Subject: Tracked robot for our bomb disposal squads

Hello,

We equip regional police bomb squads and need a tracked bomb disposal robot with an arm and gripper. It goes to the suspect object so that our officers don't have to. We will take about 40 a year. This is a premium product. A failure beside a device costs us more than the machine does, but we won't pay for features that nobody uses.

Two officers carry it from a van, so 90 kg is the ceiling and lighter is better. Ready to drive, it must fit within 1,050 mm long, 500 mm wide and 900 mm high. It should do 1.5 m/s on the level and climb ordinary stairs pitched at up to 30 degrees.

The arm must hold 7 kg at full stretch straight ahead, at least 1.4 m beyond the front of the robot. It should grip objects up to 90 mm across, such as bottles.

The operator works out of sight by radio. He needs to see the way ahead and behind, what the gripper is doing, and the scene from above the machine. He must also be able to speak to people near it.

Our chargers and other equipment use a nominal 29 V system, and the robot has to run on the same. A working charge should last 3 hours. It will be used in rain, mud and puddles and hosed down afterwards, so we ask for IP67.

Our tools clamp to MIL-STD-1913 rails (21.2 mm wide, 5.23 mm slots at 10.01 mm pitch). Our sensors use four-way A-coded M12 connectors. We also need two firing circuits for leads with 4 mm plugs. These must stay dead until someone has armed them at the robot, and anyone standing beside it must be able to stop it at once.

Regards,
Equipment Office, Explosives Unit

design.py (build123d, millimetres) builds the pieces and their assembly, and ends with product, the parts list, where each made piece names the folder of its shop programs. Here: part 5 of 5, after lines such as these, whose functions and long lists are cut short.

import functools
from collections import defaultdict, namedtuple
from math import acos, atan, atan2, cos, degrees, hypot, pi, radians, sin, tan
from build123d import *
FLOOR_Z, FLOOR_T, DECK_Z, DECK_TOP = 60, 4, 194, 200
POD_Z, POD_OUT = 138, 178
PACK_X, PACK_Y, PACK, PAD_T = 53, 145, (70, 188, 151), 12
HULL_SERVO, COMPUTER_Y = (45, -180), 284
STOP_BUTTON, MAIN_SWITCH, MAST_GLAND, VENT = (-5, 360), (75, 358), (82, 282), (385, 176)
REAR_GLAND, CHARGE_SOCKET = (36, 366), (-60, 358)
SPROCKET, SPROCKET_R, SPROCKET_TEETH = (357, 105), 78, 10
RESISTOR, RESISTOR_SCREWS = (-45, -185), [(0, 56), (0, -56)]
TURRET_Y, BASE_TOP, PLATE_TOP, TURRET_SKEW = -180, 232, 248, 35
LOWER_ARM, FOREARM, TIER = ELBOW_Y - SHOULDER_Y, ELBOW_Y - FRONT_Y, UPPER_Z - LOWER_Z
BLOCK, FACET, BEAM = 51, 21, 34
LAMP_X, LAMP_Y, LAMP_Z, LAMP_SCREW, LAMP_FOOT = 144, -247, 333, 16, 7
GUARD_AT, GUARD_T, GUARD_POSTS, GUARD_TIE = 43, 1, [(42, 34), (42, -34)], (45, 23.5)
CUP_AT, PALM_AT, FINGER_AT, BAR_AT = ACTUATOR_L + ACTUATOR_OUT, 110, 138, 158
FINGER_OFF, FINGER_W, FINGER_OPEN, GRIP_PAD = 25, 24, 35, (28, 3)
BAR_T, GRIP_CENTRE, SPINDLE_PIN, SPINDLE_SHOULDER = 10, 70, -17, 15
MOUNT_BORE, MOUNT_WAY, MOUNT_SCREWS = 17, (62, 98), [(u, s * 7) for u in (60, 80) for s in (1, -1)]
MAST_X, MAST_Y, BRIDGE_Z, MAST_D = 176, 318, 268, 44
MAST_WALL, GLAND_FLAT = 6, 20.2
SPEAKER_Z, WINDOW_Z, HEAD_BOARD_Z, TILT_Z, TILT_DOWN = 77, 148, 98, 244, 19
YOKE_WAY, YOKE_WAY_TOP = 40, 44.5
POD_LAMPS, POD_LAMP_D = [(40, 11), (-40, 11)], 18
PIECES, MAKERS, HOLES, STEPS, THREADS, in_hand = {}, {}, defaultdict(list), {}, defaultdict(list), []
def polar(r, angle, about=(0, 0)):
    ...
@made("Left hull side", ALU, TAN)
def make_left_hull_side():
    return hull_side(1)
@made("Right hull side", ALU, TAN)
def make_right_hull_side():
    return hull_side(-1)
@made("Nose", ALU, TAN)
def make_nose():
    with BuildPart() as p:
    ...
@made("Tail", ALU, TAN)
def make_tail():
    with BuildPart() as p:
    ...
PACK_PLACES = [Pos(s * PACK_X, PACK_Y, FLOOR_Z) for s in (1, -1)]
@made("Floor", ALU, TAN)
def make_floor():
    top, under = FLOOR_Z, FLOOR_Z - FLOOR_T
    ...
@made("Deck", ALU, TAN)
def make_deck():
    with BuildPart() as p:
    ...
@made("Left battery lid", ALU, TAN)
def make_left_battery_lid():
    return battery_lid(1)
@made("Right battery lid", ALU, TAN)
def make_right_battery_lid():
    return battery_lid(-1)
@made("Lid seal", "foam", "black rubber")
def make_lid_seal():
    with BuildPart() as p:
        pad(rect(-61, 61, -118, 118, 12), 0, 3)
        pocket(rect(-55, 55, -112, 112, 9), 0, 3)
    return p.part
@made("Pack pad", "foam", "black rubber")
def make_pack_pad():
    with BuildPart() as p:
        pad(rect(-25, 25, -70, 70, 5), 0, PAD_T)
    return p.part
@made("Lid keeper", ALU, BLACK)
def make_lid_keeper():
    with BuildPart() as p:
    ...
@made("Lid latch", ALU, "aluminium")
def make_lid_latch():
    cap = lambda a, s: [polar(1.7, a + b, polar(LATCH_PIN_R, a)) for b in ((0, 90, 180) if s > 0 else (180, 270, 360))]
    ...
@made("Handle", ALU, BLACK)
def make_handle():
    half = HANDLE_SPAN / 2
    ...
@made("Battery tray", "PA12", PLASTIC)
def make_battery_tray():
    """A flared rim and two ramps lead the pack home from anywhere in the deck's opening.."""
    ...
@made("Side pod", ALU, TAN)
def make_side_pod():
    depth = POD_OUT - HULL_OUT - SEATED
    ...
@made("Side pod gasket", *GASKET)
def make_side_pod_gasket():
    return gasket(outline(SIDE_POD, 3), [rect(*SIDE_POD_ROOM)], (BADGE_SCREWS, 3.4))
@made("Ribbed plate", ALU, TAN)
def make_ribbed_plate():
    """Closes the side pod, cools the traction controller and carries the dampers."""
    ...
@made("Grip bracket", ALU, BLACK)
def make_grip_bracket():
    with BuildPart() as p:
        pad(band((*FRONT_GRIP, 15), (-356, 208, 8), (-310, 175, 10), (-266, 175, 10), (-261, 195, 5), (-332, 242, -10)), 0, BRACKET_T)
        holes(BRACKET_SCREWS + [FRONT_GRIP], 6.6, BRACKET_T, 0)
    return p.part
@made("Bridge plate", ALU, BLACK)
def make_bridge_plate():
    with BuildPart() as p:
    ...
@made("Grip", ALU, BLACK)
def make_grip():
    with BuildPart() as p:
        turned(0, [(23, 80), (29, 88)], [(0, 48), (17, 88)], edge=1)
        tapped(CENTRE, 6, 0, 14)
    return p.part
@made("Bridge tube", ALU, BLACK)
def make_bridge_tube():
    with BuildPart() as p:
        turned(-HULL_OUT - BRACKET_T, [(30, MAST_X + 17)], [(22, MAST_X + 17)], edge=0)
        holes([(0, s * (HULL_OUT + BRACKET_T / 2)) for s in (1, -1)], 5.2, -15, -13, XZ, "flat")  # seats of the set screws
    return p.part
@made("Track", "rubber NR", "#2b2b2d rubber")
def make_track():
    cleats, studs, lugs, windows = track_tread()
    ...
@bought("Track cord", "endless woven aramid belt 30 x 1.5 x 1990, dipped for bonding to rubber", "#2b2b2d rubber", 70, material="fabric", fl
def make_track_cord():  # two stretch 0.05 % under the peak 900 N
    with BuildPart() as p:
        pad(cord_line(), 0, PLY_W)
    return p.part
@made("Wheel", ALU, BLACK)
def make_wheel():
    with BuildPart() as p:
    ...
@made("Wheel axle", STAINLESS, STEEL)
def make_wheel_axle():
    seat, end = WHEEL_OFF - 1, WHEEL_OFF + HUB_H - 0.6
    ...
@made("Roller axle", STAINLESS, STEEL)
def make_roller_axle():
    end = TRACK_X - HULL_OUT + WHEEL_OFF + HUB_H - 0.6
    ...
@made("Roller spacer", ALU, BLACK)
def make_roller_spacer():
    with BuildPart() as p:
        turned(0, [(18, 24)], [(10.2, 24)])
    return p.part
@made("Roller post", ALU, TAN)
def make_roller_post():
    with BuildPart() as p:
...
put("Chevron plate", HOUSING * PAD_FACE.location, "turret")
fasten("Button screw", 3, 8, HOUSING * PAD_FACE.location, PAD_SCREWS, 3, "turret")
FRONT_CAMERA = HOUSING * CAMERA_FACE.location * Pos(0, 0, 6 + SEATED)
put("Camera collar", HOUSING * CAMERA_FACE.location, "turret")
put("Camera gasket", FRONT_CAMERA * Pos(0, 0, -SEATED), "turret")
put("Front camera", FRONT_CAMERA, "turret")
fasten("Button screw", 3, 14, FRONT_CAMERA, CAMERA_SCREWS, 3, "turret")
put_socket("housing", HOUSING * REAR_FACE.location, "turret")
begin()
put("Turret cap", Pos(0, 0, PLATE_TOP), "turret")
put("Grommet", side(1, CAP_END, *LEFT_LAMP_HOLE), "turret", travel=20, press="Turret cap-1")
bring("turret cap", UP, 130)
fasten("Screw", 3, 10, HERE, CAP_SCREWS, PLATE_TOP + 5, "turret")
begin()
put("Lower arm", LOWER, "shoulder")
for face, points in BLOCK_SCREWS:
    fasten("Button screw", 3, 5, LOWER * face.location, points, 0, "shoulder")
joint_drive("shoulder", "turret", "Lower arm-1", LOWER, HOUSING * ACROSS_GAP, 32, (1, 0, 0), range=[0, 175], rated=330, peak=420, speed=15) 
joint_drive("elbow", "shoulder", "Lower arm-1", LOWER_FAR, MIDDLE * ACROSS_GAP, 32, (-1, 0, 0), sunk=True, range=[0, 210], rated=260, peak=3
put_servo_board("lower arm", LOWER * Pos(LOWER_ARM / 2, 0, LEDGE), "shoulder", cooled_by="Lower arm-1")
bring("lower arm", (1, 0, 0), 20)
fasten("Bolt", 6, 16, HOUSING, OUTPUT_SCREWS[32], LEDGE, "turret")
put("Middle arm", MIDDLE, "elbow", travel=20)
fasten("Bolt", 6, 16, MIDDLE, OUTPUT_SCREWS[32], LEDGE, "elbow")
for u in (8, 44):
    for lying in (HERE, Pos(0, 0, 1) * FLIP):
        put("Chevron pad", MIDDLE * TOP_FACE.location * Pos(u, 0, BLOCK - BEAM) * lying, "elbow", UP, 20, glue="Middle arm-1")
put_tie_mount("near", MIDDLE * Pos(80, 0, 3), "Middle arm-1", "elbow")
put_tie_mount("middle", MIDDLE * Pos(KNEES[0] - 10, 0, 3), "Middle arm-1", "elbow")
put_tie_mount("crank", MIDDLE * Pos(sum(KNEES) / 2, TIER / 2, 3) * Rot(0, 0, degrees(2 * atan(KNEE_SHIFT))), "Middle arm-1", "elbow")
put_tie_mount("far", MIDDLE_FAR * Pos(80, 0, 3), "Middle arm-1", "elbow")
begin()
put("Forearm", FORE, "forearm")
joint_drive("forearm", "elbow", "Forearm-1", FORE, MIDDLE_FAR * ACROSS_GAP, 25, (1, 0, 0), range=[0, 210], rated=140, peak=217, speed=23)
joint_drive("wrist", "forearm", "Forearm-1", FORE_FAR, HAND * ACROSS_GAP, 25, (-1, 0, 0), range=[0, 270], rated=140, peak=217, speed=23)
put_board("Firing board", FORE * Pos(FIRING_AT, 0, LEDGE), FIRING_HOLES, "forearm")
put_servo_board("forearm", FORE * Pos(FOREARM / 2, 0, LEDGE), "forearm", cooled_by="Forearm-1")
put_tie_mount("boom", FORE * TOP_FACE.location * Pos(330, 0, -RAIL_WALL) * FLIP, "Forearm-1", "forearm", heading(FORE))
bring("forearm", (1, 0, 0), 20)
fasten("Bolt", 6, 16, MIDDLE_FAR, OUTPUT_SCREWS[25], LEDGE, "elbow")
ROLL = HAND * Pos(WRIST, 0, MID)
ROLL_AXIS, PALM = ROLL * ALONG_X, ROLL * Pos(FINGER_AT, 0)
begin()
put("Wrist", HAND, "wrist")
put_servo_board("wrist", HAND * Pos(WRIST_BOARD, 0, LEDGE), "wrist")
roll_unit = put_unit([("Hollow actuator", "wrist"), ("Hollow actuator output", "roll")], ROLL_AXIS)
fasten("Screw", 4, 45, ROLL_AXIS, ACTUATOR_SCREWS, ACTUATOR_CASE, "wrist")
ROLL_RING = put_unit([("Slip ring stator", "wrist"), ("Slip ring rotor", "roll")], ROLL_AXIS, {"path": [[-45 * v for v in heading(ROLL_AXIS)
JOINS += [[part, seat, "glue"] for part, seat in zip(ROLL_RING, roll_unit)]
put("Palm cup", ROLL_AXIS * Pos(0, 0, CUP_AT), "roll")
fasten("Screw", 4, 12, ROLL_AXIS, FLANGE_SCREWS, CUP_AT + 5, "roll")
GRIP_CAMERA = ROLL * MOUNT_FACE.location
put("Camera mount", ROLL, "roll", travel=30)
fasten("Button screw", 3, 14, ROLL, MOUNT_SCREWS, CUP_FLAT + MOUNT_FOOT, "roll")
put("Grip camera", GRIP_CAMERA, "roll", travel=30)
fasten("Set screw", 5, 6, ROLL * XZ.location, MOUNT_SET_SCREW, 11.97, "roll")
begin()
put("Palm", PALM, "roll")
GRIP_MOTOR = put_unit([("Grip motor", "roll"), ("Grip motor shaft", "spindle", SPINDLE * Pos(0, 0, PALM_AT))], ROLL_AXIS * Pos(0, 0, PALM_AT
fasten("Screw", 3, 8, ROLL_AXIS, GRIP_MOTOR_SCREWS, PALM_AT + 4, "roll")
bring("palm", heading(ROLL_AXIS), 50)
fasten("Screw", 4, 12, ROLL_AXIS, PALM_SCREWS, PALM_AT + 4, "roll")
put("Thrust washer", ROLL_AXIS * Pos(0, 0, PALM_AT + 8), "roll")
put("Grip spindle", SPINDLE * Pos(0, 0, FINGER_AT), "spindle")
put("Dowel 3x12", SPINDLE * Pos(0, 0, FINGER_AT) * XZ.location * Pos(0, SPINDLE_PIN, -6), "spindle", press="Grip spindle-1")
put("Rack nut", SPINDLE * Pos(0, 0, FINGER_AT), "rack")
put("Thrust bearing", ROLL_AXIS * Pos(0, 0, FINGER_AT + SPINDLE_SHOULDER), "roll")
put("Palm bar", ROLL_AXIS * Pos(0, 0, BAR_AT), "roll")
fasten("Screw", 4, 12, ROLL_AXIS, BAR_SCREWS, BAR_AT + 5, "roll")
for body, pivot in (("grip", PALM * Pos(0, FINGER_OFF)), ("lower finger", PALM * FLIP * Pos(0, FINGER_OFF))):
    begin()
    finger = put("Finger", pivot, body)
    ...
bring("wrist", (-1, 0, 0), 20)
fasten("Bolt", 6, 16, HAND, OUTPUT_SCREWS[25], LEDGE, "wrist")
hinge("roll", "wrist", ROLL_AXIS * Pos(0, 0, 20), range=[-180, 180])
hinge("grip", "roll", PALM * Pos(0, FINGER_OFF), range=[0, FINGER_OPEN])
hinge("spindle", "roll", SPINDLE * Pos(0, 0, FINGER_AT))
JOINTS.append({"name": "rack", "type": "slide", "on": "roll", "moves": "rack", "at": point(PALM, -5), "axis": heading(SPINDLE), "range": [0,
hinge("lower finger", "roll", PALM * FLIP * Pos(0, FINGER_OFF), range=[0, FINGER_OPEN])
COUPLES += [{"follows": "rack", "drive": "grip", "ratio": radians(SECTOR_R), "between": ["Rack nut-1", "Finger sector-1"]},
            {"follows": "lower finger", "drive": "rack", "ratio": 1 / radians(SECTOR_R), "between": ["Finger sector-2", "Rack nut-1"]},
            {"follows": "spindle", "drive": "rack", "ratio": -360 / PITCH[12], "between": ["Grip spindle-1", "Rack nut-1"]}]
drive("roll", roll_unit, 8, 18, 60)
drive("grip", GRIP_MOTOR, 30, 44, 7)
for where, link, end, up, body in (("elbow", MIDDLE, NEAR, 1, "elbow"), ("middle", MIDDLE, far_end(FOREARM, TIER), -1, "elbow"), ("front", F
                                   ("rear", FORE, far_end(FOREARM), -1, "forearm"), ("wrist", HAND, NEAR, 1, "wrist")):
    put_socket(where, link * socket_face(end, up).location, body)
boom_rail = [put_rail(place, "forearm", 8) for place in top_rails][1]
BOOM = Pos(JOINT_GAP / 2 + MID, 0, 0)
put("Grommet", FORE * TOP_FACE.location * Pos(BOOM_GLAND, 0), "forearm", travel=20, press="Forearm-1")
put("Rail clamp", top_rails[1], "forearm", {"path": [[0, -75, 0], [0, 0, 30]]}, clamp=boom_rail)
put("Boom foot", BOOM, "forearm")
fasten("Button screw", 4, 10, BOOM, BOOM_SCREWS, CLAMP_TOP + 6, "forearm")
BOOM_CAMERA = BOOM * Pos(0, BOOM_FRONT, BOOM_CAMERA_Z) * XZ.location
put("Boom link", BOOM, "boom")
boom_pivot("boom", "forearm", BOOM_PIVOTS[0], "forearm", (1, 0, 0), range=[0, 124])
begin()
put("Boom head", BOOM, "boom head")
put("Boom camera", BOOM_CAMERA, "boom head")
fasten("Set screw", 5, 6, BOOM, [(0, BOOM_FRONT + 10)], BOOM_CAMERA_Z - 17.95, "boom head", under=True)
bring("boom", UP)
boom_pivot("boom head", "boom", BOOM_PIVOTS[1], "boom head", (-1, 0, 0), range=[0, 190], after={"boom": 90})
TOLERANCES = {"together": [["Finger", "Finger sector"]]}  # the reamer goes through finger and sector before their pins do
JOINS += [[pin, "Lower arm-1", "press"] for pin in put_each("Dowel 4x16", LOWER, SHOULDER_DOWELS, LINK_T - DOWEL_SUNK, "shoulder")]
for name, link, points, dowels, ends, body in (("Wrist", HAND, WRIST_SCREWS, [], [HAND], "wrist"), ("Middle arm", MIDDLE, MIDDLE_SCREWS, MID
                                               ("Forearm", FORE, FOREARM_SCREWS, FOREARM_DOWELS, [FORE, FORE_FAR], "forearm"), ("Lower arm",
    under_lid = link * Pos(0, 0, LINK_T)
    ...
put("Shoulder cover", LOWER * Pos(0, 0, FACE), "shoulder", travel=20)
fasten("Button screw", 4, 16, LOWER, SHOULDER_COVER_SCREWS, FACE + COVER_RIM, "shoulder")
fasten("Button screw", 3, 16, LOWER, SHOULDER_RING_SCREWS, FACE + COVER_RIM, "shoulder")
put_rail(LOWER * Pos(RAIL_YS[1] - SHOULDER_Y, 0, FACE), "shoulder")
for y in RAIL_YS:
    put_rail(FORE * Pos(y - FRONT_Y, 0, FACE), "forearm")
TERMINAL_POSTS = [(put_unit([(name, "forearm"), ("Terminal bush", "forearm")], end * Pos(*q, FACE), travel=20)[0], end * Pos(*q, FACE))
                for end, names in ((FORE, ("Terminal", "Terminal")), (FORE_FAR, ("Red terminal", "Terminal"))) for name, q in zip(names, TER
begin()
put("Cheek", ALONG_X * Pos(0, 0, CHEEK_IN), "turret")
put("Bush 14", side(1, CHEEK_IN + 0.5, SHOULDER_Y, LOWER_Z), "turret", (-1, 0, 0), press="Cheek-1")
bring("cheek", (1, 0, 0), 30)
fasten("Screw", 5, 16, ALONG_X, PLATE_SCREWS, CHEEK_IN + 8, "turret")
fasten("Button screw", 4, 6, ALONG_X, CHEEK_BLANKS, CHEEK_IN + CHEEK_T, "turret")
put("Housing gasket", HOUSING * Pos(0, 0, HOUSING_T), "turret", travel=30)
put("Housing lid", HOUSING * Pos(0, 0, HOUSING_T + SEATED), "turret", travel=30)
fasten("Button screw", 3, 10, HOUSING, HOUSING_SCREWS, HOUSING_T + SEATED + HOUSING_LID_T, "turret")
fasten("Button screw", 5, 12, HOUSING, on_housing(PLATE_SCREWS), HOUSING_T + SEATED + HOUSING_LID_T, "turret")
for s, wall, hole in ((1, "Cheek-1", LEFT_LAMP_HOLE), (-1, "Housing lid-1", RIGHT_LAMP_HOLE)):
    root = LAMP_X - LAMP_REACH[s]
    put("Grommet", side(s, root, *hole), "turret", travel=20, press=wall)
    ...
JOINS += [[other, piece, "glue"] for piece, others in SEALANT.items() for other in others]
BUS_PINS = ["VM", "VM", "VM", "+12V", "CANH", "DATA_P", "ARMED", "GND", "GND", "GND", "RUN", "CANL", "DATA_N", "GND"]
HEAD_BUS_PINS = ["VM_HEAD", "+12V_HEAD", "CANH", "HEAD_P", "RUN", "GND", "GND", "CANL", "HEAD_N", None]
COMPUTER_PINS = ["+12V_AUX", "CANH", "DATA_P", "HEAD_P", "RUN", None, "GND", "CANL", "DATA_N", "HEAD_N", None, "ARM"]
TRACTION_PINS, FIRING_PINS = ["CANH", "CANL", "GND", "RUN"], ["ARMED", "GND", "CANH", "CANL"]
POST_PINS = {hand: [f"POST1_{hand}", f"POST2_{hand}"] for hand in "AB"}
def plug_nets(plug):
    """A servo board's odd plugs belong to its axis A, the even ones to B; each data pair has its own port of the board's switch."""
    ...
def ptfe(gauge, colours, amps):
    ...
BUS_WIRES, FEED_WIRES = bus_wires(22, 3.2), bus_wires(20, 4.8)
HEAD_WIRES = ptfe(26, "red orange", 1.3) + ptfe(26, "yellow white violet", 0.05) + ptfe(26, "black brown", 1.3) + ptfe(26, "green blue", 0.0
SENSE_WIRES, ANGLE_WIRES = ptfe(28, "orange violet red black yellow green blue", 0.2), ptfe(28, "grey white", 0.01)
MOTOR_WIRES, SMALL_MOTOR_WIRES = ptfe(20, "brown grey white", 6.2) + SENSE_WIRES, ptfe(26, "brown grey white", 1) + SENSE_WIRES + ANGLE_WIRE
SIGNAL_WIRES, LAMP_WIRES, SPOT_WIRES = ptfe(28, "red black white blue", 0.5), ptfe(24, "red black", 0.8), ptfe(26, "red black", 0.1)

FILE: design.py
CUT_LENGTHS = {
    "turret motor": [290],
    "turret encoder": [35, 230],
    "idler actuator": [130],
    "left controller": [150],
    "right controller": [150],
    "left base socket": [220],
    "right base socket": [90, 220],
    "turret trunk": [65, 60, 65, 65, 60, 130, 195, 155, 145, 95, 250, 195],
    "shoulder trunk": [265, 165],
    "boom camera": [370, 115],
    "shoulder motor": [36],
    "shoulder encoder": [34, 170],
    "elbow motor": [36],
    "elbow encoder": [34, 170],
    "forearm motor": [90],
    "forearm encoder": [34, 220],
    "wrist motor": [90],
    "wrist encoder": [34, 220],
    "arm feed": [115],
    "left pack": [125],
    "left CAN": [150],
    "left traction motor": [225, 115, 165],
    "right pack": [125],
    "right CAN": [150],
    "right traction motor": [225, 115, 165],
    "computer": [370],
    "stop button": [480],
    "brake resistor": [155],
    "resistor cut-out": [60],
    "arming switch": [190, 145, 170],
    "jump socket": [225, 145, 210],
    "main switch": [325, 95, 105],
    "charging": [345, 95, 85],
    "rear camera": [125, 165],
    "elbow trunk": [170, 225, 165, 115, 150, 225, 220, 185, 235, 155, 155],
    "wrist trunk": [220, 215],
    "front socket": [45, 182, 130],
    "rear socket": [45, 182, 105],
    "wrist socket": [155],
    "firing feed": [22],
    "front terminals": [70, 55, 60],
    "rear terminals": [260, 55, 60],
    "camera slip ring": [80],
    "grip camera": [135],
    "roll motor": [50],
    "roll slip ring": [115],
    "grip motor": [85],
    "mast cable": [425, 245, 135],
    "pan slip ring": [60],
    "pan motor": [40],
    "loudspeaker": [120],
    "thermal camera": [90],
    "radio": [125],
    "left pod lamp": [80],
    "right pod lamp": [80],
    "tilt pod": [18, 34, 70, 50, 180, 50, 40, 65, 40],
}
HARNESSES = []


def servo(where, plug):
    """The crimped contacts are pushed into their housing after threading."""
    return {"board": SERVOS[where], "ref": f"J{plug}", "keyed": "numbered sleeve", "fitted_in_place": True}


def power(plug, **more):
    return {"board": "Power board-1", "ref": f"J{plug}", "keyed": "numbered sleeve", **more}


def lead(copy, place, at, out, row=(0, 1, 0), by="lead", **more):
    return {"on": copy, "by": by, "at": point(place, *at), "out": heading(place, *out), "row": heading(place, *row), **more}


def tie(copy, place, *at):
    return {"tie": copy, "at": point(place, *at), "along": heading(place, 1, 0, 0)}


def mount_tie(where, over=3.2):
    return tie(*TIE_MOUNTS[where], 0, 0, MOUNT_H + over)


def deck_ties(owner):
    return {end: {**mount_tie(f"{owner} {end}", 2), "along": list(BACK), "after": "@deck"} for end in ("front", "rear")}


def stuck(by, copy, place, at, along=(1, 0, 0)):
    return {"by": by, "on": copy, "at": point(place, *at), "along": heading(place, *along)}


def gland(copy, place):
    return {"by": copy, "at": point(place, z=5), "along": heading(place)}


def way(place, *points):
    return [point(place, *p) for p in points]


def cores(nets, sizes, a, b):
    return [[net, f"{a}.{k + 1}", f"{b}.{k + 1}", *size] for k, (net, size) in enumerate(zip(nets, sizes)) if size]


def servo_cores(plug, sizes, a, b):
    return cores(plug_nets(plug), sizes, a, b)


def bus_cores(first, second, sizes, a, b):
    return cores([p if p == q else f"{p}>{q}" for p, q in zip(first, second)], sizes, a, b)


def harness(name, after, ends, runs, wires=(), holds=None, **more):
    """Each run names its ends and holds in turn, with points between; the free lengths come from CUT_LENGTHS."""
    lengths = iter(CUT_LENGTHS.get(name, ()))
    measured = lambda run: [q for p in run[:-1] for q in ([p, next(lengths, 0)] if isinstance(p, str) else [p])] + run[-1:]
    cover = "twisted" if any(net.startswith(("DATA", "CAN")) for net, *_ in wires) else None
    laced = lambda run: {"via": run, "cover": cover or "ties"} if cover or wires and max(n for n in run if isinstance(n, int)) >= 200 else run
    runs = [{**run, "via": measured(run["via"])} if isinstance(run, dict) else laced(measured(run)) for run in runs]
    HARNESSES.append({"name": name, "after": after, "ends": ends, "holds": holds or {}, "runs": runs, "wires": list(wires), **more})


def servo_lead(name, after, where, plug, sizes, end, points, holds=None):
    harness(name, after, {"unit": end, "board": servo(where, plug)}, [["unit", *points, "board"]], servo_cores(plug, sizes, "board", "unit"), holds)


def sleeved(*run):
    return {"via": list(run), "cover": "sleeve"}


def socket_end(where, **more):
    return lead(*SOCKETS[where], (0, 0, -1), (0, 0, -1) if where.endswith(("base", "housing", "charge", "jump")) else (0, 1, -1), (1, 0, 0), **more)


def guard_tie(joint, s=1, over=3.1):
    return tie(JOINT_PARTS[joint]["guard"], JOINT_PARTS[joint]["seat"], GUARD_TIE[0], s * GUARD_TIE[1], GUARD_AT + GUARD_T + over)


def through(joint):
    """From the guard's tie in a bow under the cover, and down the reducer's bore."""
    return way(JOINT_PARTS[joint]["seat"], (29, 18, 51), (16, 8, 60), (3, 1, 59), (-1, 0, 46), (0, 0, 20), (0, 0, -8))


def to_board(joint):
    return way(JOINT_PARTS[joint]["seat"], (78, 21, 47.5), (140, 19, 45))


# ---- Joint motors and encoders
IN_HULL = "@cross shaft"
for joint, where, plug in (("turret", "hull", 3), ("shoulder", "lower arm", 3), ("elbow", "lower arm", 4), ("forearm", "forearm", 3), ("wrist", "forearm", 4)):
    parts, in_link = JOINT_PARTS[joint], where != "hull"
    after = SERVOS[where] if in_link else "@deck"
    servo_lead(f"{joint} motor", after, where, plug, MOTOR_WIRES, lead(parts["motor"], parts["motor_place"], (MOTOR_END, 0, 37), (1, 0, 0)), [] if in_link else [[-34, -55, 160], [-15, -95, 150], [20, -170, 125]])
    servo_lead(f"{joint} encoder", after, where, plug + 2, SIGNAL_WIRES, lead(parts["reader"], parts["seat"], (12, -22, 46), (1, 0, 0)),
               ["tie", *way(parts["seat"], (100, -21, 46) if in_link else (60, -22, 70))], {"tie": guard_tie(joint, -1, 1.2)})

# ---- Hull
servo_lead("idler actuator", IN_HULL, "hull", 4, ptfe(20, "brown grey white", 3) + SENSE_WIRES + ANGLE_WIRES, lead(IDLER_ACTUATOR[0], RAM, (40, -20, -19), DOWN, (1, 0, 0)), [[0, -125, 128]])
harness("arm feed", IN_HULL, {"a": power(5), "b": servo("hull", 2)}, [["a", [40, -124, 118], "b"]], bus_cores(BUS_PINS, plug_nets(2), FEED_WIRES, "a", "b"))
harness("brake resistor", IN_HULL, {"a": power(11), "b": lead("Brake resistor-1", Pos(*RESISTOR, FLOOR_Z), (10, 30, 15), UP, (1, 0, 0))},
        [["a", [-24, -112, 138], "b"]], cores(["DUMP", "VDUMP"], [("AWG12 silicone black", 20), ("AWG12 silicone red", 20)], "a", "b"))
harness("resistor cut-out", IN_HULL, {"a": power(14), "b": lead("Brake resistor-1", Pos(*RESISTOR, FLOOR_Z), (24, 50, 9), BACK, (1, 0, 0))},
        [["a", [-14, -114, 92], "b"]], cores(["STOP", "RUN"], ptfe(24, "violet violet", 0.5), "a", "b"))
HEAVY = [("AWG12 silicone black", 25), ("AWG12 silicone red", 25)]

for k, (s, hand) in enumerate(SIDES.items()):
    box, controller, mark = side(s, POD_OUT - 20.5, 0, POD_Z), f"Traction controller-{k + 1}", hand[0].upper()
    harness(f"{hand} pack", IN_HULL, {"pack": lead(f"Battery-{k + 1}", PACK_PLACES[k], (0, -PACK[1] / 2, 85), AHEAD, (1, 0, 0), "XT60"), "board": power(1 + k)},
            [["pack", [s * 50, 0, 140], "board"]], cores(["GND", f"PACK_{mark}"], HEAVY, "pack", "board"))
    harness(f"{hand} controller", IN_HULL, {"unit": lead(controller, box, (-s * 20, -8, 0), DOWN), "board": power(3 + k)},
            [["unit", [s * 90, -22, 130], [s * 62, -30, 122], "board"]], cores(["GND", f"TRACK_{mark}"], HEAVY, "board", "unit"))
    harness(f"{hand} CAN", IN_HULL, {"unit": lead(controller, box, (0, -12, 0), DOWN), "board": power(9 + k)},
            [["unit", [s * 90, -2, 122], [s * 68, -22, 100], "board"]], cores(TRACTION_PINS, ptfe(26, "yellow green black violet", 0.05), "board", "unit"))
    harness(f"{hand} traction motor", IN_HULL, {"unit": lead(controller, box, (s * 16, 0, 0), DOWN), "motor": lead(TRACTION_MOTORS[s][0], Pos(s * 13, *SPROCKET), (0, -27, 15), (0, -27, 8), (0, 8, 27))},
            [["unit", [s * 90, 14, 130], [s * 32, 12, 104], [s * 9, 45, 75], "front", "rear", [s * 9, 240, 105], [s * 12, 285, 122], "motor"]],
            cores([f"{net}_{mark}" for net in "U V W BRAKE RELEASE +5V 0V HALLU HALLV HALLW".split()], ptfe(12, "brown grey white", 20) + SENSE_WIRES, "unit", "motor"),
            {end: mount_tie(f"{hand} {end}", 3.7) for end in ("front", "rear")})
    route, holds = ([[50, -222, 150]], None) if s > 0 else (["deck", [10, -235, 150]], {"deck": mount_tie("deck", 1.3)})
    servo_lead(f"{hand} base socket", "@deck", "hull", 7 + k, SIGNAL_WIRES, socket_end(f"{hand} base"), [[s * 64, -208, 205], [s * 64, -206, 190], *route], holds)
COMPUTER = Pos(0, COMPUTER_Y, FLOOR_Z + 42)
harness("computer", IN_HULL, {"a": power(7), "b": lead("Computer-1", COMPUTER, (-36, 0, 0), UP, (1, 0, 0), "Micro-Fit 2x6")},
        [["a", [-14, 5, 122], [-8, 50, 128], [-8, 240, 140], [-28, 272, 142], "b"]],
        [[net, f"a.{k + 1}", f"b.{k + 1}", *(ptfe(22, colour, 1.5) if k % 6 == 0 else ptfe(28, colour, 0.05))[0]]
         for k, (net, colour) in enumerate(zip(COMPUTER_PINS, "red yellow white grey orange - black green blue violet - brown".split())) if net])
harness("stop button", IN_HULL, {"a": power(8), "b": lead("Stop button-1", Pos(*STOP_BUTTON, DECK_TOP), (0, -11, -22), AHEAD, (1, 0, 0))},
        [["a", [0, -15, 115], [0, 50, 150], [0, 250, 165], "b"]], cores(["LOOP", "STOP"], ptfe(24, "red violet", 0.5), "a", "b"))
harness("arming switch", SOCKETS["jump"][0], {"a": power(13), "b": lead("Arming switch-1", ARMING, (0, 0, -28), DOWN, (1, 0, 0))},
        [["a", [8, -10, 125], [4, 40, 184], "front", "rear", [4, 330, 157], "b"]], cores(["RUN", "KEYED"], ptfe(24, "violet grey", 0.2), "a", "b"), deck_ties("key"))
harness("jump socket", SOCKETS["jump"][0], {"a": power(12, fitted_in_place=True), "b": socket_end("jump")},
        [["a", [-58, -36, 140], [-20, 0, 170], [-4, 40, 187], "front", "rear", [-12, 275, 166], [-48, 345, 156], "b"]], cores(["GND", "JUMP"], ptfe(18, "black red", 6), "a", "b"), deck_ties("jump"))
for name, end, plug, z, x, nets, sizes, points in (
        ("main switch", lead("Main switch-1", Pos(*MAIN_SWITCH, DECK_TOP), (0, -11, -22), AHEAD, (1, 0, 0)), "JST XH 2", 108, 10, ("ON", "ON_RETURN"), ptfe(26, "white grey", 0.01), [[62, 305, 176]]),
        ("charging", socket_end("charge"), "XT30", 120, -10, ("CHARGE_0V", "CHARGE"), ptfe(20, "black red", 5), [[*CHARGE_SOCKET, 186], [-54, 338, 170]])):
    packs = {hand: lead(f"Battery-{k + 1}", PACK_PLACES[k], (-s * 14, -PACK[1] / 2, z), AHEAD, (1, 0, 0), plug, keyed="numbered sleeve", fitted_in_place=True) for k, (s, hand) in enumerate(SIDES.items())}
    harness(name, IN_HULL, {"deck": end, **packs}, [["deck", *points, [x, 245, 180], "fork"], *(["fork", [x / 2 + s * 8, 28, FLOOR_Z + z], [s * 27, 18, FLOOR_Z + z], hand] for s, hand in SIDES.items())],
            [[f"{net}_{hand[0].upper()}", f"deck.{2 * k + n + 1}", f"{hand}.{n + 1}", *sizes[n]] for k, hand in enumerate(packs) for n, net in enumerate(nets)], {"fork": {"at": [x, 60, 180], "along": [0, 1, 0]}})
harness("rear camera", "@bridge", {"a": lead("Rear camera-1", REAR_CAMERA, (0, 25, 10), BACK, (1, 0, 0)), "b": lead("Computer-1", COMPUTER, (36, 0, 0), UP, (1, 0, 0), "JST PH 4", fitted_in_place=True)},
        [["a", [46, 374, 280], "gland", [36, 348, 156], [36, 305, 156], "b"]], holds={"gland": gland("Gland-2", Pos(*REAR_GLAND, DECK_TOP))},
        cables=[{"kind": "2x2x0.25 PUR cable", "d": CABLE_D, "from": "a", "to": "b", "cores": [[net, str(k + 1), str(k + 1), colour, 0.1] for k, (net, colour) in enumerate(zip(["+12V_REAR", "GND", "REAR_P", "REAR_N"], ("red", "black", "white", "blue")))]}])

# ---- Up the arm
LAMPS = {s: lead(f"Floodlight-{k + 1}", Pos(s * LAMP_X, LAMP_Y, LAMP_Z), (0, 0, -30), BACK, (1, 0, 0), "screw", pitch=1.5, after=f"Floodlight-{k + 1}") for k, s in enumerate(SIDES)}


def arm_plug(out, mates, **more):
    """The arm parts from the turret here, behind the housing's lid."""
    return lead("Shoulder housing-1", HOUSING, (8, -57.5, 40), (out, 0, 0), UP, "Nano-Fit 2x7", mates=mates, fitted_in_place=True, **more)


harness("turret trunk", "@deck",
        {"hull": servo("hull", 1), "video": servo("hull", 9), "left": servo("hull", 11), "right": servo("hull", 12), "arm": arm_plug(-1, "shoulder trunk.turret", after="@lower arm"),
         "camera": lead("Front camera-1", FRONT_CAMERA, (0, 0, -24), DOWN, by="JST GH 4", after="Front camera-1"), "left lamp": LAMPS[1], "right lamp": LAMPS[-1],
         "port": servo("hull", 10), "socket": socket_end("housing", after=SOCKETS["housing"][0])},
        [*([end, "fan"] for end in ("hull", "video", "port", "left", "right")), ["fan", [56, -140, 150], "turret", *through("turret"), [-8, TURRET_Y, 252], [-15, TURRET_Y, 268], "housing"],
         ["housing", *way(HOUSING, (-46, -8, 26), (-66, -16, 40), (-56, -40, 42), (-28, -47, 42)), "arm"],
         ["housing", *way(HOUSING, (-36, 4, 22), (0, 20, 26), (30, 4, 28)), "camera"], ["housing", *way(HOUSING, (-48, -14, 17), (-76, -24, 26)), "socket"],
         sleeved("housing", [-17, -186, 266], [-8, -188, 254], [12, -194, 254], [50, *LEFT_LAMP_HOLE], [100, *LEFT_LAMP_HOLE], [135, -222, 285], "left lamp"),
         sleeved("housing", [-28, -186, 308], [-42, -208, 300], [-50, -221, 287], [-70, *RIGHT_LAMP_HOLE], [-130, -222, 298], "right lamp")],
        servo_cores(1, BUS_WIRES, "hull", "arm") + servo_cores(9, SIGNAL_WIRES, "video", "camera") + servo_cores(10, SIGNAL_WIRES, "port", "socket")
        + servo_cores(11, LAMP_WIRES, "left", "left lamp") + servo_cores(12, LAMP_WIRES, "right", "right lamp"),
        {"fan": {"at": [48, -180, 128], "along": [0, 0.6, 0.8]}, "turret": guard_tie("turret", over=3.9),
         "housing": {**mount_tie("housing", 3.9), "after": TIE_MOUNTS["housing"][0]}})
harness("shoulder trunk", "@lower arm", {"turret": arm_plug(1, "turret trunk.arm"), "board": servo("lower arm", 1)},
        [["turret", *way(HOUSING, (42, -46, 42), (44, -26, 44), (30, -8, 46), (8, -1, 36)), *through("shoulder")[::-1], "tie", *to_board("shoulder"), "board"]],
        bus_cores(plug_nets(1), plug_nets(1), BUS_WIRES, "turret", "board"), {"tie": guard_tie("shoulder")})
harness("elbow trunk", SOCKETS["middle"][0],
        {"a": servo("lower arm", 2), "b": servo("forearm", 1), "port a": servo("lower arm", 8), "port b": servo("forearm", 7), **{f"{where} socket": socket_end(where, by="solder", pitch=1.3) for where in ("elbow", "middle")}},
        [["a", *to_board("elbow")[::-1], "elbow", *through("elbow"), *way(MIDDLE, (8, 0, 28), (35, 0, 30)), "near", "middle", "crank", *way(MIDDLE, (KNEES[1], TIER - 6, 10)), "far",
          *way(MIDDLE_FAR, (35, 0, 30), (8, 0, 28)), *through("forearm")[::-1], "forearm", *to_board("forearm"), "b"],
         ["elbow", *way(LOWER_FAR, (100, 0, 47.5), (170, -12, 47)), "port a"], ["forearm", *way(FORE, (70, 0, 46), (170, -12, 47)), "port b"],
         ["near", *way(MIDDLE, (30, 26, 30), (-18, 22, 40)), "elbow socket"], ["far", *way(MIDDLE_FAR, (30, -26, 30), (-18, -22, 40)), "middle socket"]],
        bus_cores(plug_nets(2), plug_nets(1), BUS_WIRES, "a", "b") + servo_cores(8, SIGNAL_WIRES, "port a", "elbow socket") + servo_cores(7, SIGNAL_WIRES, "port b", "middle socket"),
        {"elbow": guard_tie("elbow"), **{where: mount_tie(where) for where in ("near", "middle", "crank", "far")}, "forearm": guard_tie("forearm")})
harness("wrist trunk", "@wrist", {"a": servo("forearm", 2), "b": servo("wrist", 1)},
        [["a", *to_board("wrist")[::-1], "tie", *through("wrist"), *way(HAND, (4, 2, 32), (26, 10, 48)), "b"]], bus_cores(plug_nets(2), plug_nets(1), BUS_WIRES, "a", "b"), {"tie": guard_tie("wrist")})
for where, joint, plug, s, v in (("front", "forearm", 9, 1, 2), ("rear", "wrist", 8, -1, -23)):
    seat, guard = JOINT_PARTS[joint]["seat"], JOINT_PARTS[joint]["guard"]
    servo_lead(f"{where} socket", SOCKETS[where][0], "forearm", plug, SIGNAL_WIRES, socket_end(where), [*way(seat, *[(*polar(r, s * 135), w) for r, w in ((48.2, 33), (48.2, 43), (43, 48))]), "guard", *way(seat, (45, s * 30, 48), (125, s * 23, 45)), "wall", *way(seat, (210, v, 44))],
               {"guard": stuck("tape", guard, seat, (-12, s * 32, 45.2)), "wall": stuck("tape", "Forearm-1", seat, (165, s * (BEAM - RAIL_WALL - 1.2), 44))})
servo_lead("wrist socket", SOCKETS["wrist"][0], "wrist", 7, SIGNAL_WIRES, socket_end("wrist"), way(HAND, (-26, 20, 40), (-14, -18, 38), (40, -22, 38)))
harness("boom camera", "@boom", {"unit": lead("Boom camera-1", BOOM_CAMERA, (0, 0, -22), DOWN, (1, 0, 0)), "board": servo("forearm", 10)},
        [sleeved("unit", *way(BOOM, (0, 104, 533), (0, 112, 512), (0, 109, 483), (0, 92, 476), (0, 72, 492), *[(0, y, BOOM_WAY_Z) for y in BOOM_WEB[::-1]],
                              (0, 6, 499), (0, -14, 508), (0, -38, 490), (0, -42, 458), (0, -30, 445)), "wall"),
         ["wall", *way(FORE, (345, 10, 40)), "board"]], servo_cores(10, SIGNAL_WIRES, "board", "unit"), {"wall": mount_tie("boom", 2)})


def firing(plug):
    return {"board": "Firing board-1", "ref": f"J{plug}", "keyed": "numbered sleeve"}


harness("firing feed", SERVOS["forearm"], {"a": servo("forearm", 13), "b": firing(1)}, [["a", "b"]], cores(FIRING_PINS, ptfe(28, "grey black yellow green", 0.2), "a", "b"))
for k, (name, end, points) in enumerate((("front terminals", FORE, []), ("rear terminals", FORE_FAR, way(FORE, (220, 8, 44), (340, -4, 46))))):
    posts = {f"post {n + 1}": lead(*TERMINAL_POSTS[2 * k + n], (0, 0, -6.2), (1, 0, -0.1), by="solder") for n in range(2)}
    harness(name, "@wrist", {"board": firing(2 + k), **posts}, [["board", *points, "fork"], *(["fork", post] for post in posts)],
            [[net, f"board.{n + 1}", f"post {n + 1}.1", *LAMP_WIRES[n]] for n, net in enumerate(POST_PINS["AB"[k]])],
            {"fork": {"at": point(end, 130, 6, 47), "along": heading(end, 1, 0, 0)}})
servo_lead("camera slip ring", "@wrist", "wrist", 8, SIGNAL_WIRES, lead(ROLL_RING[0], ROLL, (0, -4, 0), (-1, 0, 0), UP), way(HAND, (122, -3, 32), (106, 4, 44)))
harness("grip camera", "Camera mount-1", {"a": lead(ROLL_RING[1], ROLL_AXIS, (-3.5, 0, 28), UP), "b": lead("Grip camera-1", GRIP_CAMERA, (0, 0, -8.5), DOWN, (1, 0, 0), "PicoBlade 4", fitted_in_place=True)},
        [["a", *way(ROLL, (49, -3.5, 1), (60, -4, 10), (MOUNT_WAY[0], 0, 19), (70, 0, 26), (91, 0, 26), (MOUNT_WAY[1], 0, 35), (MOUNT_WAY[1], 0, 60)), "b"]], servo_cores(8, SIGNAL_WIRES, "a", "b"))
servo_lead("roll motor", "@wrist", "wrist", 4, SMALL_MOTOR_WIRES, lead(roll_unit[0], ROLL, (0, -14, 0), (-1, 0, 0), UP), way(HAND, (120, -10, 40)))
servo_lead("roll slip ring", "@wrist", "wrist", 3, SMALL_MOTOR_WIRES, lead(ROLL_RING[0], ROLL, (0, 0, 0), (-1, 0, 0), UP), way(HAND, (118, 13, 30), (70, 6, 42)))
harness("grip motor", "Palm cup-1", {"a": lead(ROLL_RING[1], ROLL_AXIS, (0, 0, 28), UP), "b": lead(GRIP_MOTOR[0], ROLL_AXIS, (0, 0, PALM_AT - GRIP_MOTOR_L), DOWN, by="PicoBlade 12", fitted_in_place=True)},
        [["a", *way(ROLL_AXIS, (1, -1, 50), (9, -4, 56), (12, 6, 56), (1, 13, 56), (-9, 7, 56), (-4, 1, 57)), "b"]], servo_cores(3, SMALL_MOTOR_WIRES, "a", "b"))

# ---- Mast and head
harness("mast cable", "@head", {"a": power(6, fitted_in_place=True), "b": lead(PAN_RING[1], PAN, (0, 0, 28), UP)},
        [["a", [14, 10, 135], [9, 60, 140], [9, 235, 145], [55, 272, 152], "deck", [66, 284, 290], [98, 300, 362], "mast", [MAST_X + 6, MAST_Y, 430], "b"]],
        holds={"deck": gland("Gland-1", Pos(*MAST_GLAND, DECK_TOP)), "mast": gland("Gland-3", TUBE * MAST_PORT.location * Pos(0, 0, GLAND_FLAT))},
        cables=[{"kind": "5x2x0.25 PUR cable", "d": CABLE_D, "from": "a", "to": "b", "cores": [[net, str(k + 1), str(k + 1), size.split()[-1], amps] for k, (net, (size, amps)) in enumerate(zip(HEAD_BUS_PINS, HEAD_WIRES))]}])
IN_HEAD = "Left yoke arm-1"
RING_WIRES = [None if k is None else HEAD_WIRES[k] for k in (0, None, None, 1, 2, 3, None, 5, None, None, 4, 7, 8, 6)]  # one of the plug's three motor pairs feeds the head
servo_lead("pan slip ring", IN_HEAD, "head", 1, RING_WIRES, lead(PAN_RING[0], PAN, (0, 0, 0), DOWN), way(HEAD, (8, 14, 64)))
servo_lead("pan motor", IN_HEAD, "head", 3, SMALL_MOTOR_WIRES, lead(pan_unit[0], PAN, (-8, -17, 0), DOWN, (1, 0, 0)), [])
servo_lead("loudspeaker", IN_HEAD, "head", 7, SIGNAL_WIRES, lead("Loudspeaker-1", HEAD_FRONT, (*SPEAKER_HOLE, 0), DOWN), way(HEAD, (30, 4, 91), (0, 14, 88)))
servo_lead("thermal camera", IN_HEAD, "head", 8, SIGNAL_WIRES, lead("Thermal camera-1", HEAD_FRONT, (*WINDOW_HOLE, 0), DOWN), way(HEAD, (8, 4, 146)))
servo_lead("radio", IN_HEAD, "head", 10, SIGNAL_WIRES, lead("Radio-1", RADIO, (14, 38, -7), AHEAD, (1, 0, 0)), way(HEAD, (18, 18, 125)))


def lamp_plug(s, out, mates):
    return lead("Tilt pod-1", POD, (s * 23, -32, -18), out, UP, "PicoBlade 2", mates=mates, keyed="numbered sleeve", fitted_in_place=True)


IN_POD = "Pod lamp-2"
for k, (s, hand) in enumerate(SIDES.items()):
    harness(f"{hand} pod lamp", IN_POD, {"lamp": lead(f"Pod lamp-{k + 1}", BEZEL, (*POD_LAMPS[k], 0), (-2 * s, 0, -1)), "plug": lamp_plug(s, AHEAD, f"tilt pod.{hand} lamp")},
            [["lamp", *way(POD, (s * 28, -79, 11), (s * 22, -70, 11), (s * 23, -58, 6), (s * 23, -50, -14)), "plug"]], servo_cores(11 + k, SPOT_WIRES, "plug", "lamp"))
harness("tilt pod", IN_POD,
        {**{end: {**servo("head", plug), "after": IN_HEAD} for end, plug in (("drive", 4), ("video", 9), ("left", 11), ("right", 12))},
         "motor": lead(TILT_MOTOR[0], POD, (27 - SMALL_MOTOR_L, 0, 0), (-1, 0, 0)), "camera": lead("Zoom camera-1", POD, (-10, -28, 0), BACK, UP, "JST GH 4"),
         **{f"{hand} lamp": lamp_plug(s, BACK, f"{hand} pod lamp.plug") for s, hand in SIDES.items()}},
        [["motor", "pod"], ["camera", "pod"], ["left lamp", *way(POD, (16, -18, -18), (-8, -12, -12), (-15, -3, -3)), "pod"], ["right lamp", *way(POD, (-19, -16, -16), (-14, -5, -5)), "pod"],
         ["pod", *way(HEAD, (-35, 0, TILT_Z - 1), (-YOKE_WAY, 0, TILT_Z - 14), (-YOKE_WAY, 0, 125), (-34, 4, 108)), "head"], *(["head", end] for end in ("drive", "video", "left", "right"))],
        servo_cores(4, SMALL_MOTOR_WIRES, "drive", "motor") + servo_cores(9, SIGNAL_WIRES, "video", "camera") + servo_cores(11, SPOT_WIRES, "left", "left lamp") + servo_cores(12, SPOT_WIRES, "right", "right lamp"),
        {"pod": {"at": point(POD, -24), "along": [1, 0, 0]}, "head": {"at": point(HEAD, -22, 20, 102), "along": [1, 0, 0]}})

def copies(name):
    part = MAKERS[name]()
    return [Compound(part.wrapped.Moved(place.wrapped)) for place in PLACES[name]]


if __name__ == "__main__":
    assembly = Compound(children=[
        *copies("Floor"),  # Floor
        *copies("Left hull side"),  # Left hull side
        *copies("Button screw M4x12"),  # Button screw M4x12
        *copies("Right hull side"),  # Right hull side
        *copies("Nose"),  # Nose
        *copies("Screw M5x16"),  # Screw M5x16
        *copies("Tail"),  # Tail
        *copies("Traction motor"),  # Traction motor
        *copies("Traction motor hub"),  # Traction motor hub
        *copies("Sprocket shaft"),  # Sprocket shaft
        *copies("Bearing 6005 outer"),  # Bearing 6005 outer
        *copies("Bearing 6005 inner"),  # Bearing 6005 inner
        *copies("Key"),  # Key
        *copies("Bearing housing"),  # Bearing housing
        *copies("Shaft seal"),  # Shaft seal
        *copies("Screw M5x30"),  # Screw M5x30
        *copies("Board post"),  # Board post
        *copies("Power board"),  # Power board
        *copies("Screw M3x6"),  # Screw M3x6
        *copies("Servo board"),  # Servo board
        *copies("Brake resistor"),  # Brake resistor
        *copies("Screw M4x6"),  # Screw M4x6
        *copies("Tie mount"),  # Tie mount
        *copies("Computer"),  # Computer
        *copies("Screw M4x8"),  # Screw M4x8
        *copies("Battery tray"),  # Battery tray
        *copies("Button screw M4x8"),  # Button screw M4x8
        *copies("Side pod"),  # Side pod
        *copies("Button screw M4x20"),  # Button screw M4x20
        *copies("Side pod gasket"),  # Side pod gasket
        *copies("Ribbed plate"),  # Ribbed plate
        *copies("Traction controller"),  # Traction controller
        *copies("Screw M3x25"),  # Screw M3x25
        *copies("Button screw M3x10"),  # Button screw M3x10
        *copies("Idler anchor"),  # Idler anchor
        *copies("Screw M6x16"),  # Screw M6x16
        *copies("Idler actuator"),  # Idler actuator
        *copies("Idler actuator rod"),  # Idler actuator rod
        *copies("Idler lever"),  # Idler lever
        *copies("Dowel 10x32"),  # Dowel 10x32
        *copies("Cross shaft"),  # Cross shaft
        *copies("Long key"),  # Long key
        *copies("Set screw M5x10"),  # Set screw M5x10
        *copies("Vent"),  # Vent
        *copies("Arming switch"),  # Arming switch
        *copies("Panel nut"),  # Panel nut
        *copies("Socket gasket"),  # Socket gasket
        *copies("Jump socket"),  # Jump socket
        *copies("Socket cap"),  # Socket cap
        *copies("Turret base"),  # Turret base
        *copies("Slewing ring outer"),  # Slewing ring outer
        *copies("Slewing ring inner"),  # Slewing ring inner
        *copies("Bolt M5x16"),  # Bolt M5x16
        *copies("Test plug"),  # Test plug
        *copies("Reducer 32 ring"),  # Reducer 32 ring
        *copies("Reducer 32 output"),  # Reducer 32 output
        *copies("Reducer 32 input"),  # Reducer 32 input
        *copies("Bolt M4x25"),  # Bolt M4x25
        *copies("Arm motor"),  # Arm motor
        *copies("Arm motor shaft"),  # Arm motor shaft
        *copies("Input gear"),  # Input gear
        *copies("Screw M3x8"),  # Screw M3x8
        *copies("Pinion"),  # Pinion
        *copies("Guard post"),  # Guard post
        *copies("Gear guard"),  # Gear guard
        *copies("Encoder head"),  # Encoder head
        *copies("Button screw M3x5"),  # Button screw M3x5
        *copies("Button screw M3x6"),  # Button screw M3x6
        *copies("Encoder ring"),  # Encoder ring
        *copies("Socket"),  # Socket
        *copies("Hatch gasket"),  # Hatch gasket
        *copies("Hatch"),  # Hatch
        *copies("Deck"),  # Deck
        *copies("Deck seal"),  # Deck seal
        *copies("Button screw M5x12"),  # Button screw M5x12
        *copies("Stop button"),  # Stop button
        *copies("Main switch"),  # Main switch
        *copies("Charge socket"),  # Charge socket
        *copies("Grommet"),  # Grommet
        *copies("Gland"),  # Gland
        *copies("Screw seal"),  # Screw seal
        *copies("Screw M4x14"),  # Screw M4x14
        *copies("Grip bracket"),  # Grip bracket
        *copies("Grip"),  # Grip
        *copies("Button screw M6x25"),  # Button screw M6x25
        *copies("Bridge plate"),  # Bridge plate
        *copies("Rear camera"),  # Rear camera
        *copies("Tube clamp"),  # Tube clamp
        *copies("Screw M5x50"),  # Screw M5x50
        *copies("Bridge tube"),  # Bridge tube
        *copies("Tube plug"),  # Tube plug
        *copies("Pivot boss"),  # Pivot boss
        *copies("Pivot seal"),  # Pivot seal
        *copies("Bush 20"),  # Bush 20
        *copies("Screw M4x16"),  # Screw M4x16
        *copies("Idler head"),  # Idler head
        *copies("Bearing 6001 outer"),  # Bearing 6001 outer
        *copies("Bearing 6001 inner"),  # Bearing 6001 inner
        *copies("Wheel axle"),  # Wheel axle
        *copies("Wheel"),  # Wheel
        *copies("Flange screw M6x12"),  # Flange screw M6x12
        *copies("Guide rod"),  # Guide rod
        *copies("Spring nut"),  # Spring nut
        *copies("Track spring"),  # Track spring
        *copies("Idler arm"),  # Idler arm
        *copies("Rod bush"),  # Rod bush
        *copies("Button screw M4x6"),  # Button screw M4x6
        *copies("End cap"),  # End cap
        *copies("Button screw M6x12"),  # Button screw M6x12
        *copies("Bogie post"),  # Bogie post
        *copies("Dowel 5x12"),  # Dowel 5x12
        *copies("Left front rocker"),  # Left front rocker
        *copies("Bush 14"),  # Bush 14
        *copies("Damper barrel"),  # Damper barrel
        *copies("Damper rod"),  # Damper rod
        *copies("Damper stud"),  # Damper stud
        *copies("Roller post"),  # Roller post
        *copies("Roller axle"),  # Roller axle
        *copies("Roller spacer"),  # Roller spacer
        *copies("Left rear rocker"),  # Left rear rocker
        *copies("Sprocket"),  # Sprocket
        *copies("Sprocket rim"),  # Sprocket rim
        *copies("Button screw M4x10"),  # Button screw M4x10
        *copies("Track"),  # Track
        *copies("Track cord"),  # Track cord
        *copies("Sprocket cap"),  # Sprocket cap
        *copies("Right front rocker"),  # Right front rocker
        *copies("Right rear rocker"),  # Right rear rocker
        *copies("Spring seat"),  # Spring seat
        *copies("Mast spring"),  # Mast spring
        *copies("Mast socket"),  # Mast socket
        *copies("Ball washer"),  # Ball washer
        *copies("Screw M6x50"),  # Screw M6x50
        *copies("Mast tube"),  # Mast tube
        *copies("Head"),  # Head
        *copies("Hollow actuator"),  # Hollow actuator
        *copies("Hollow actuator output"),  # Hollow actuator output
        *copies("Screw M4x45"),  # Screw M4x45
        *copies("Slip ring stator"),  # Slip ring stator
        *copies("Slip ring rotor"),  # Slip ring rotor
        *copies("Mast cap"),  # Mast cap
        *copies("Mast grommet"),  # Mast grommet
        *copies("Loudspeaker"),  # Loudspeaker
        *copies("Screw M4x12"),  # Screw M4x12
        *copies("Thermal camera"),  # Thermal camera
        *copies("Long grommet"),  # Long grommet
        *copies("Board spacer"),  # Board spacer
        *copies("Right yoke arm"),  # Right yoke arm
        *copies("Screw M4x10"),  # Screw M4x10
        *copies("Tilt pod"),  # Tilt pod
        *copies("Zoom camera"),  # Zoom camera
        *copies("Small motor"),  # Small motor
        *copies("Small motor shaft"),  # Small motor shaft
        *copies("Tilt seal"),  # Tilt seal
        *copies("Trunnion"),  # Trunnion
        *copies("Trunnion ring"),  # Trunnion ring
        *copies("Bezel"),  # Bezel
        *copies("Button screw M3x12"),  # Button screw M3x12
        *copies("Pod window"),  # Pod window
        *copies("Pod lamp"),  # Pod lamp
        *copies("Pod gasket"),  # Pod gasket
        *copies("Pod lid"),  # Pod lid
        *copies("Button screw M3x8"),  # Button screw M3x8
        *copies("Left yoke arm"),  # Left yoke arm
        *copies("Head gasket"),  # Head gasket
        *copies("Radio box"),  # Radio box
        *copies("Radio"),  # Radio
        *copies("Radio seal"),  # Radio seal
        *copies("Radio nut"),  # Radio nut
        *copies("Head lid"),  # Head lid
        *copies("Antenna"),  # Antenna
        *copies("Head top gasket"),  # Head top gasket
        *copies("Head top"),  # Head top
        *copies("Battery"),  # Battery
        *copies("Left battery lid"),  # Left battery lid
        *copies("Handle"),  # Handle
        *copies("Screw M5x12"),  # Screw M5x12
        *copies("Lid seal"),  # Lid seal
        *copies("Pack pad"),  # Pack pad
        *copies("Lid keeper"),  # Lid keeper
        *copies("Dowel 6x36"),  # Dowel 6x36
        *copies("Dowel 6x20"),  # Dowel 6x20
        *copies("Dowel 3x8"),  # Dowel 3x8
        *copies("Lid latch"),  # Lid latch
        *copies("Wave washer"),  # Wave washer
        *copies("Latch screw"),  # Latch screw
        *copies("Right battery lid"),  # Right battery lid
        *copies("Turret shim"),  # Turret shim
        *copies("Turret plate"),  # Turret plate
        *copies("Bolt M5x20"),  # Bolt M5x20
        *copies("Bolt M6x35"),  # Bolt M6x35
        *copies("Shoulder housing"),  # Shoulder housing
        *copies("Screw M8x20"),  # Screw M8x20
        *copies("Chevron plate"),  # Chevron plate
        *copies("Camera collar"),  # Camera collar
        *copies("Camera gasket"),  # Camera gasket
        *copies("Front camera"),  # Front camera
        *copies("Button screw M3x14"),  # Button screw M3x14
        *copies("Turret cap"),  # Turret cap
        *copies("Screw M3x10"),  # Screw M3x10
        *copies("Lower arm"),  # Lower arm
        *copies("Reducer 32 sunk ring"),  # Reducer 32 sunk ring
        *copies("Short guard post"),  # Short guard post
        *copies("Gap pad"),  # Gap pad
        *copies("Bolt M6x16"),  # Bolt M6x16
        *copies("Middle arm"),  # Middle arm
        *copies("Chevron pad"),  # Chevron pad
        *copies("Forearm"),  # Forearm
        *copies("Reducer 25 ring"),  # Reducer 25 ring
        *copies("Reducer 25 output"),  # Reducer 25 output
        *copies("Reducer 25 input"),  # Reducer 25 input
        *copies("Firing board"),  # Firing board
        *copies("Wrist"),  # Wrist
        *copies("Palm cup"),  # Palm cup
        *copies("Camera mount"),  # Camera mount
        *copies("Grip camera"),  # Grip camera
        *copies("Set screw M5x6"),  # Set screw M5x6
        *copies("Palm"),  # Palm
        *copies("Grip motor"),  # Grip motor
        *copies("Grip motor shaft"),  # Grip motor shaft
        *copies("Thrust washer"),  # Thrust washer
        *copies("Grip spindle"),  # Grip spindle
        *copies("Dowel 3x12"),  # Dowel 3x12
        *copies("Rack nut"),  # Rack nut
        *copies("Thrust bearing"),  # Thrust bearing
        *copies("Palm bar"),  # Palm bar
        *copies("Finger"),  # Finger
        *copies("Finger sector"),  # Finger sector
        *copies("Finger bush"),  # Finger bush
        *copies("Finger pad"),  # Finger pad
        *copies("Dowel 4x24"),  # Dowel 4x24
        *copies("Dowel 8x45"),  # Dowel 8x45
        *copies("Rail"),  # Rail
        *copies("Rail clamp"),  # Rail clamp
        *copies("Boom foot"),  # Boom foot
        *copies("Boom link"),  # Boom link
        *copies("Friction washer"),  # Friction washer
        *copies("Flange screw M6x16"),  # Flange screw M6x16
        *copies("Boom head"),  # Boom head
        *copies("Boom camera"),  # Boom camera
        *copies("Dowel 4x16"),  # Dowel 4x16
        *copies("Dowel 4x10"),  # Dowel 4x10
        *copies("Wrist lid"),  # Wrist lid
        *copies("Cover gasket"),  # Cover gasket
        *copies("Joint cover"),  # Joint cover
        *copies("Button screw M4x16"),  # Button screw M4x16
        *copies("Middle arm lid"),  # Middle arm lid
        *copies("Forearm lid"),  # Forearm lid
        *copies("Clinch nut"),  # Clinch nut
        *copies("Lower arm lid"),  # Lower arm lid
        *copies("Shoulder cover"),  # Shoulder cover
        *copies("Button screw M3x16"),  # Button screw M3x16
        *copies("Terminal"),  # Terminal
        *copies("Terminal bush"),  # Terminal bush
        *copies("Red terminal"),  # Red terminal
        *copies("Cheek"),  # Cheek
        *copies("Housing gasket"),  # Housing gasket
        *copies("Housing lid"),  # Housing lid
        *copies("Left lamp arm"),  # Left lamp arm
        *copies("Floodlight"),  # Floodlight
        *copies("Floodlight lens"),  # Floodlight lens
        *copies("Right lamp arm"),  # Right lamp arm
    ])

    product = {
        "name": "Tracked bomb disposal robot",
        "yearly": 40,
        "pieces": {name: {**PIECES[name], **({"threads": THREADS[name]} if THREADS[name] else {})} for name in PLACES},
        "bodies": BODIES, "joins": JOINS, "joints": JOINTS, "stops": STOPS, "loops": LOOPS, "couples": COUPLES,
        "drives": DRIVES, "springs": SPRINGS, "order": ORDER[0], "harnesses": HARNESSES, "tolerances": TOLERANCES,
        "tools": [{"on": "Palm-1", "at": point(PALM, GRIP_CENTRE), "payload_kg": 7}],  # stretched ahead on the lowered idlers, the centre of mass is about 70 behind them; the controller limits the reach to the sides, and ahead until the idlers are down
        "spec": {"grams": 78000, "volts": 29, "run_hours": 3, "ip": 67},  # the mass is an estimate
        "show": [{"move": {"forearm": 60, "pan": -25, "left track": 180, "right track": 180, "idler arms": 1.5}, "seconds": 1.2},
                 {"move": {"shoulder": 50, "elbow": 75, "forearm": 110, "wrist": 90, "turret": 15}, "seconds": 1.2},
                 {"move": {"shoulder": 125, "elbow": 125, "forearm": 205, "wrist": 160, "grip": FINGER_OPEN, "roll": 90, "pan": -5, "tilt": -8}, "seconds": 1.6},
                 {"move": {"grip": 12}, "seconds": 0.7},
                 {"move": {"shoulder": 80, "elbow": 130, "forearm": 180, "wrist": 120, "roll": 0, "tilt": 30, "turret": -20}, "seconds": 1.5}],
    }
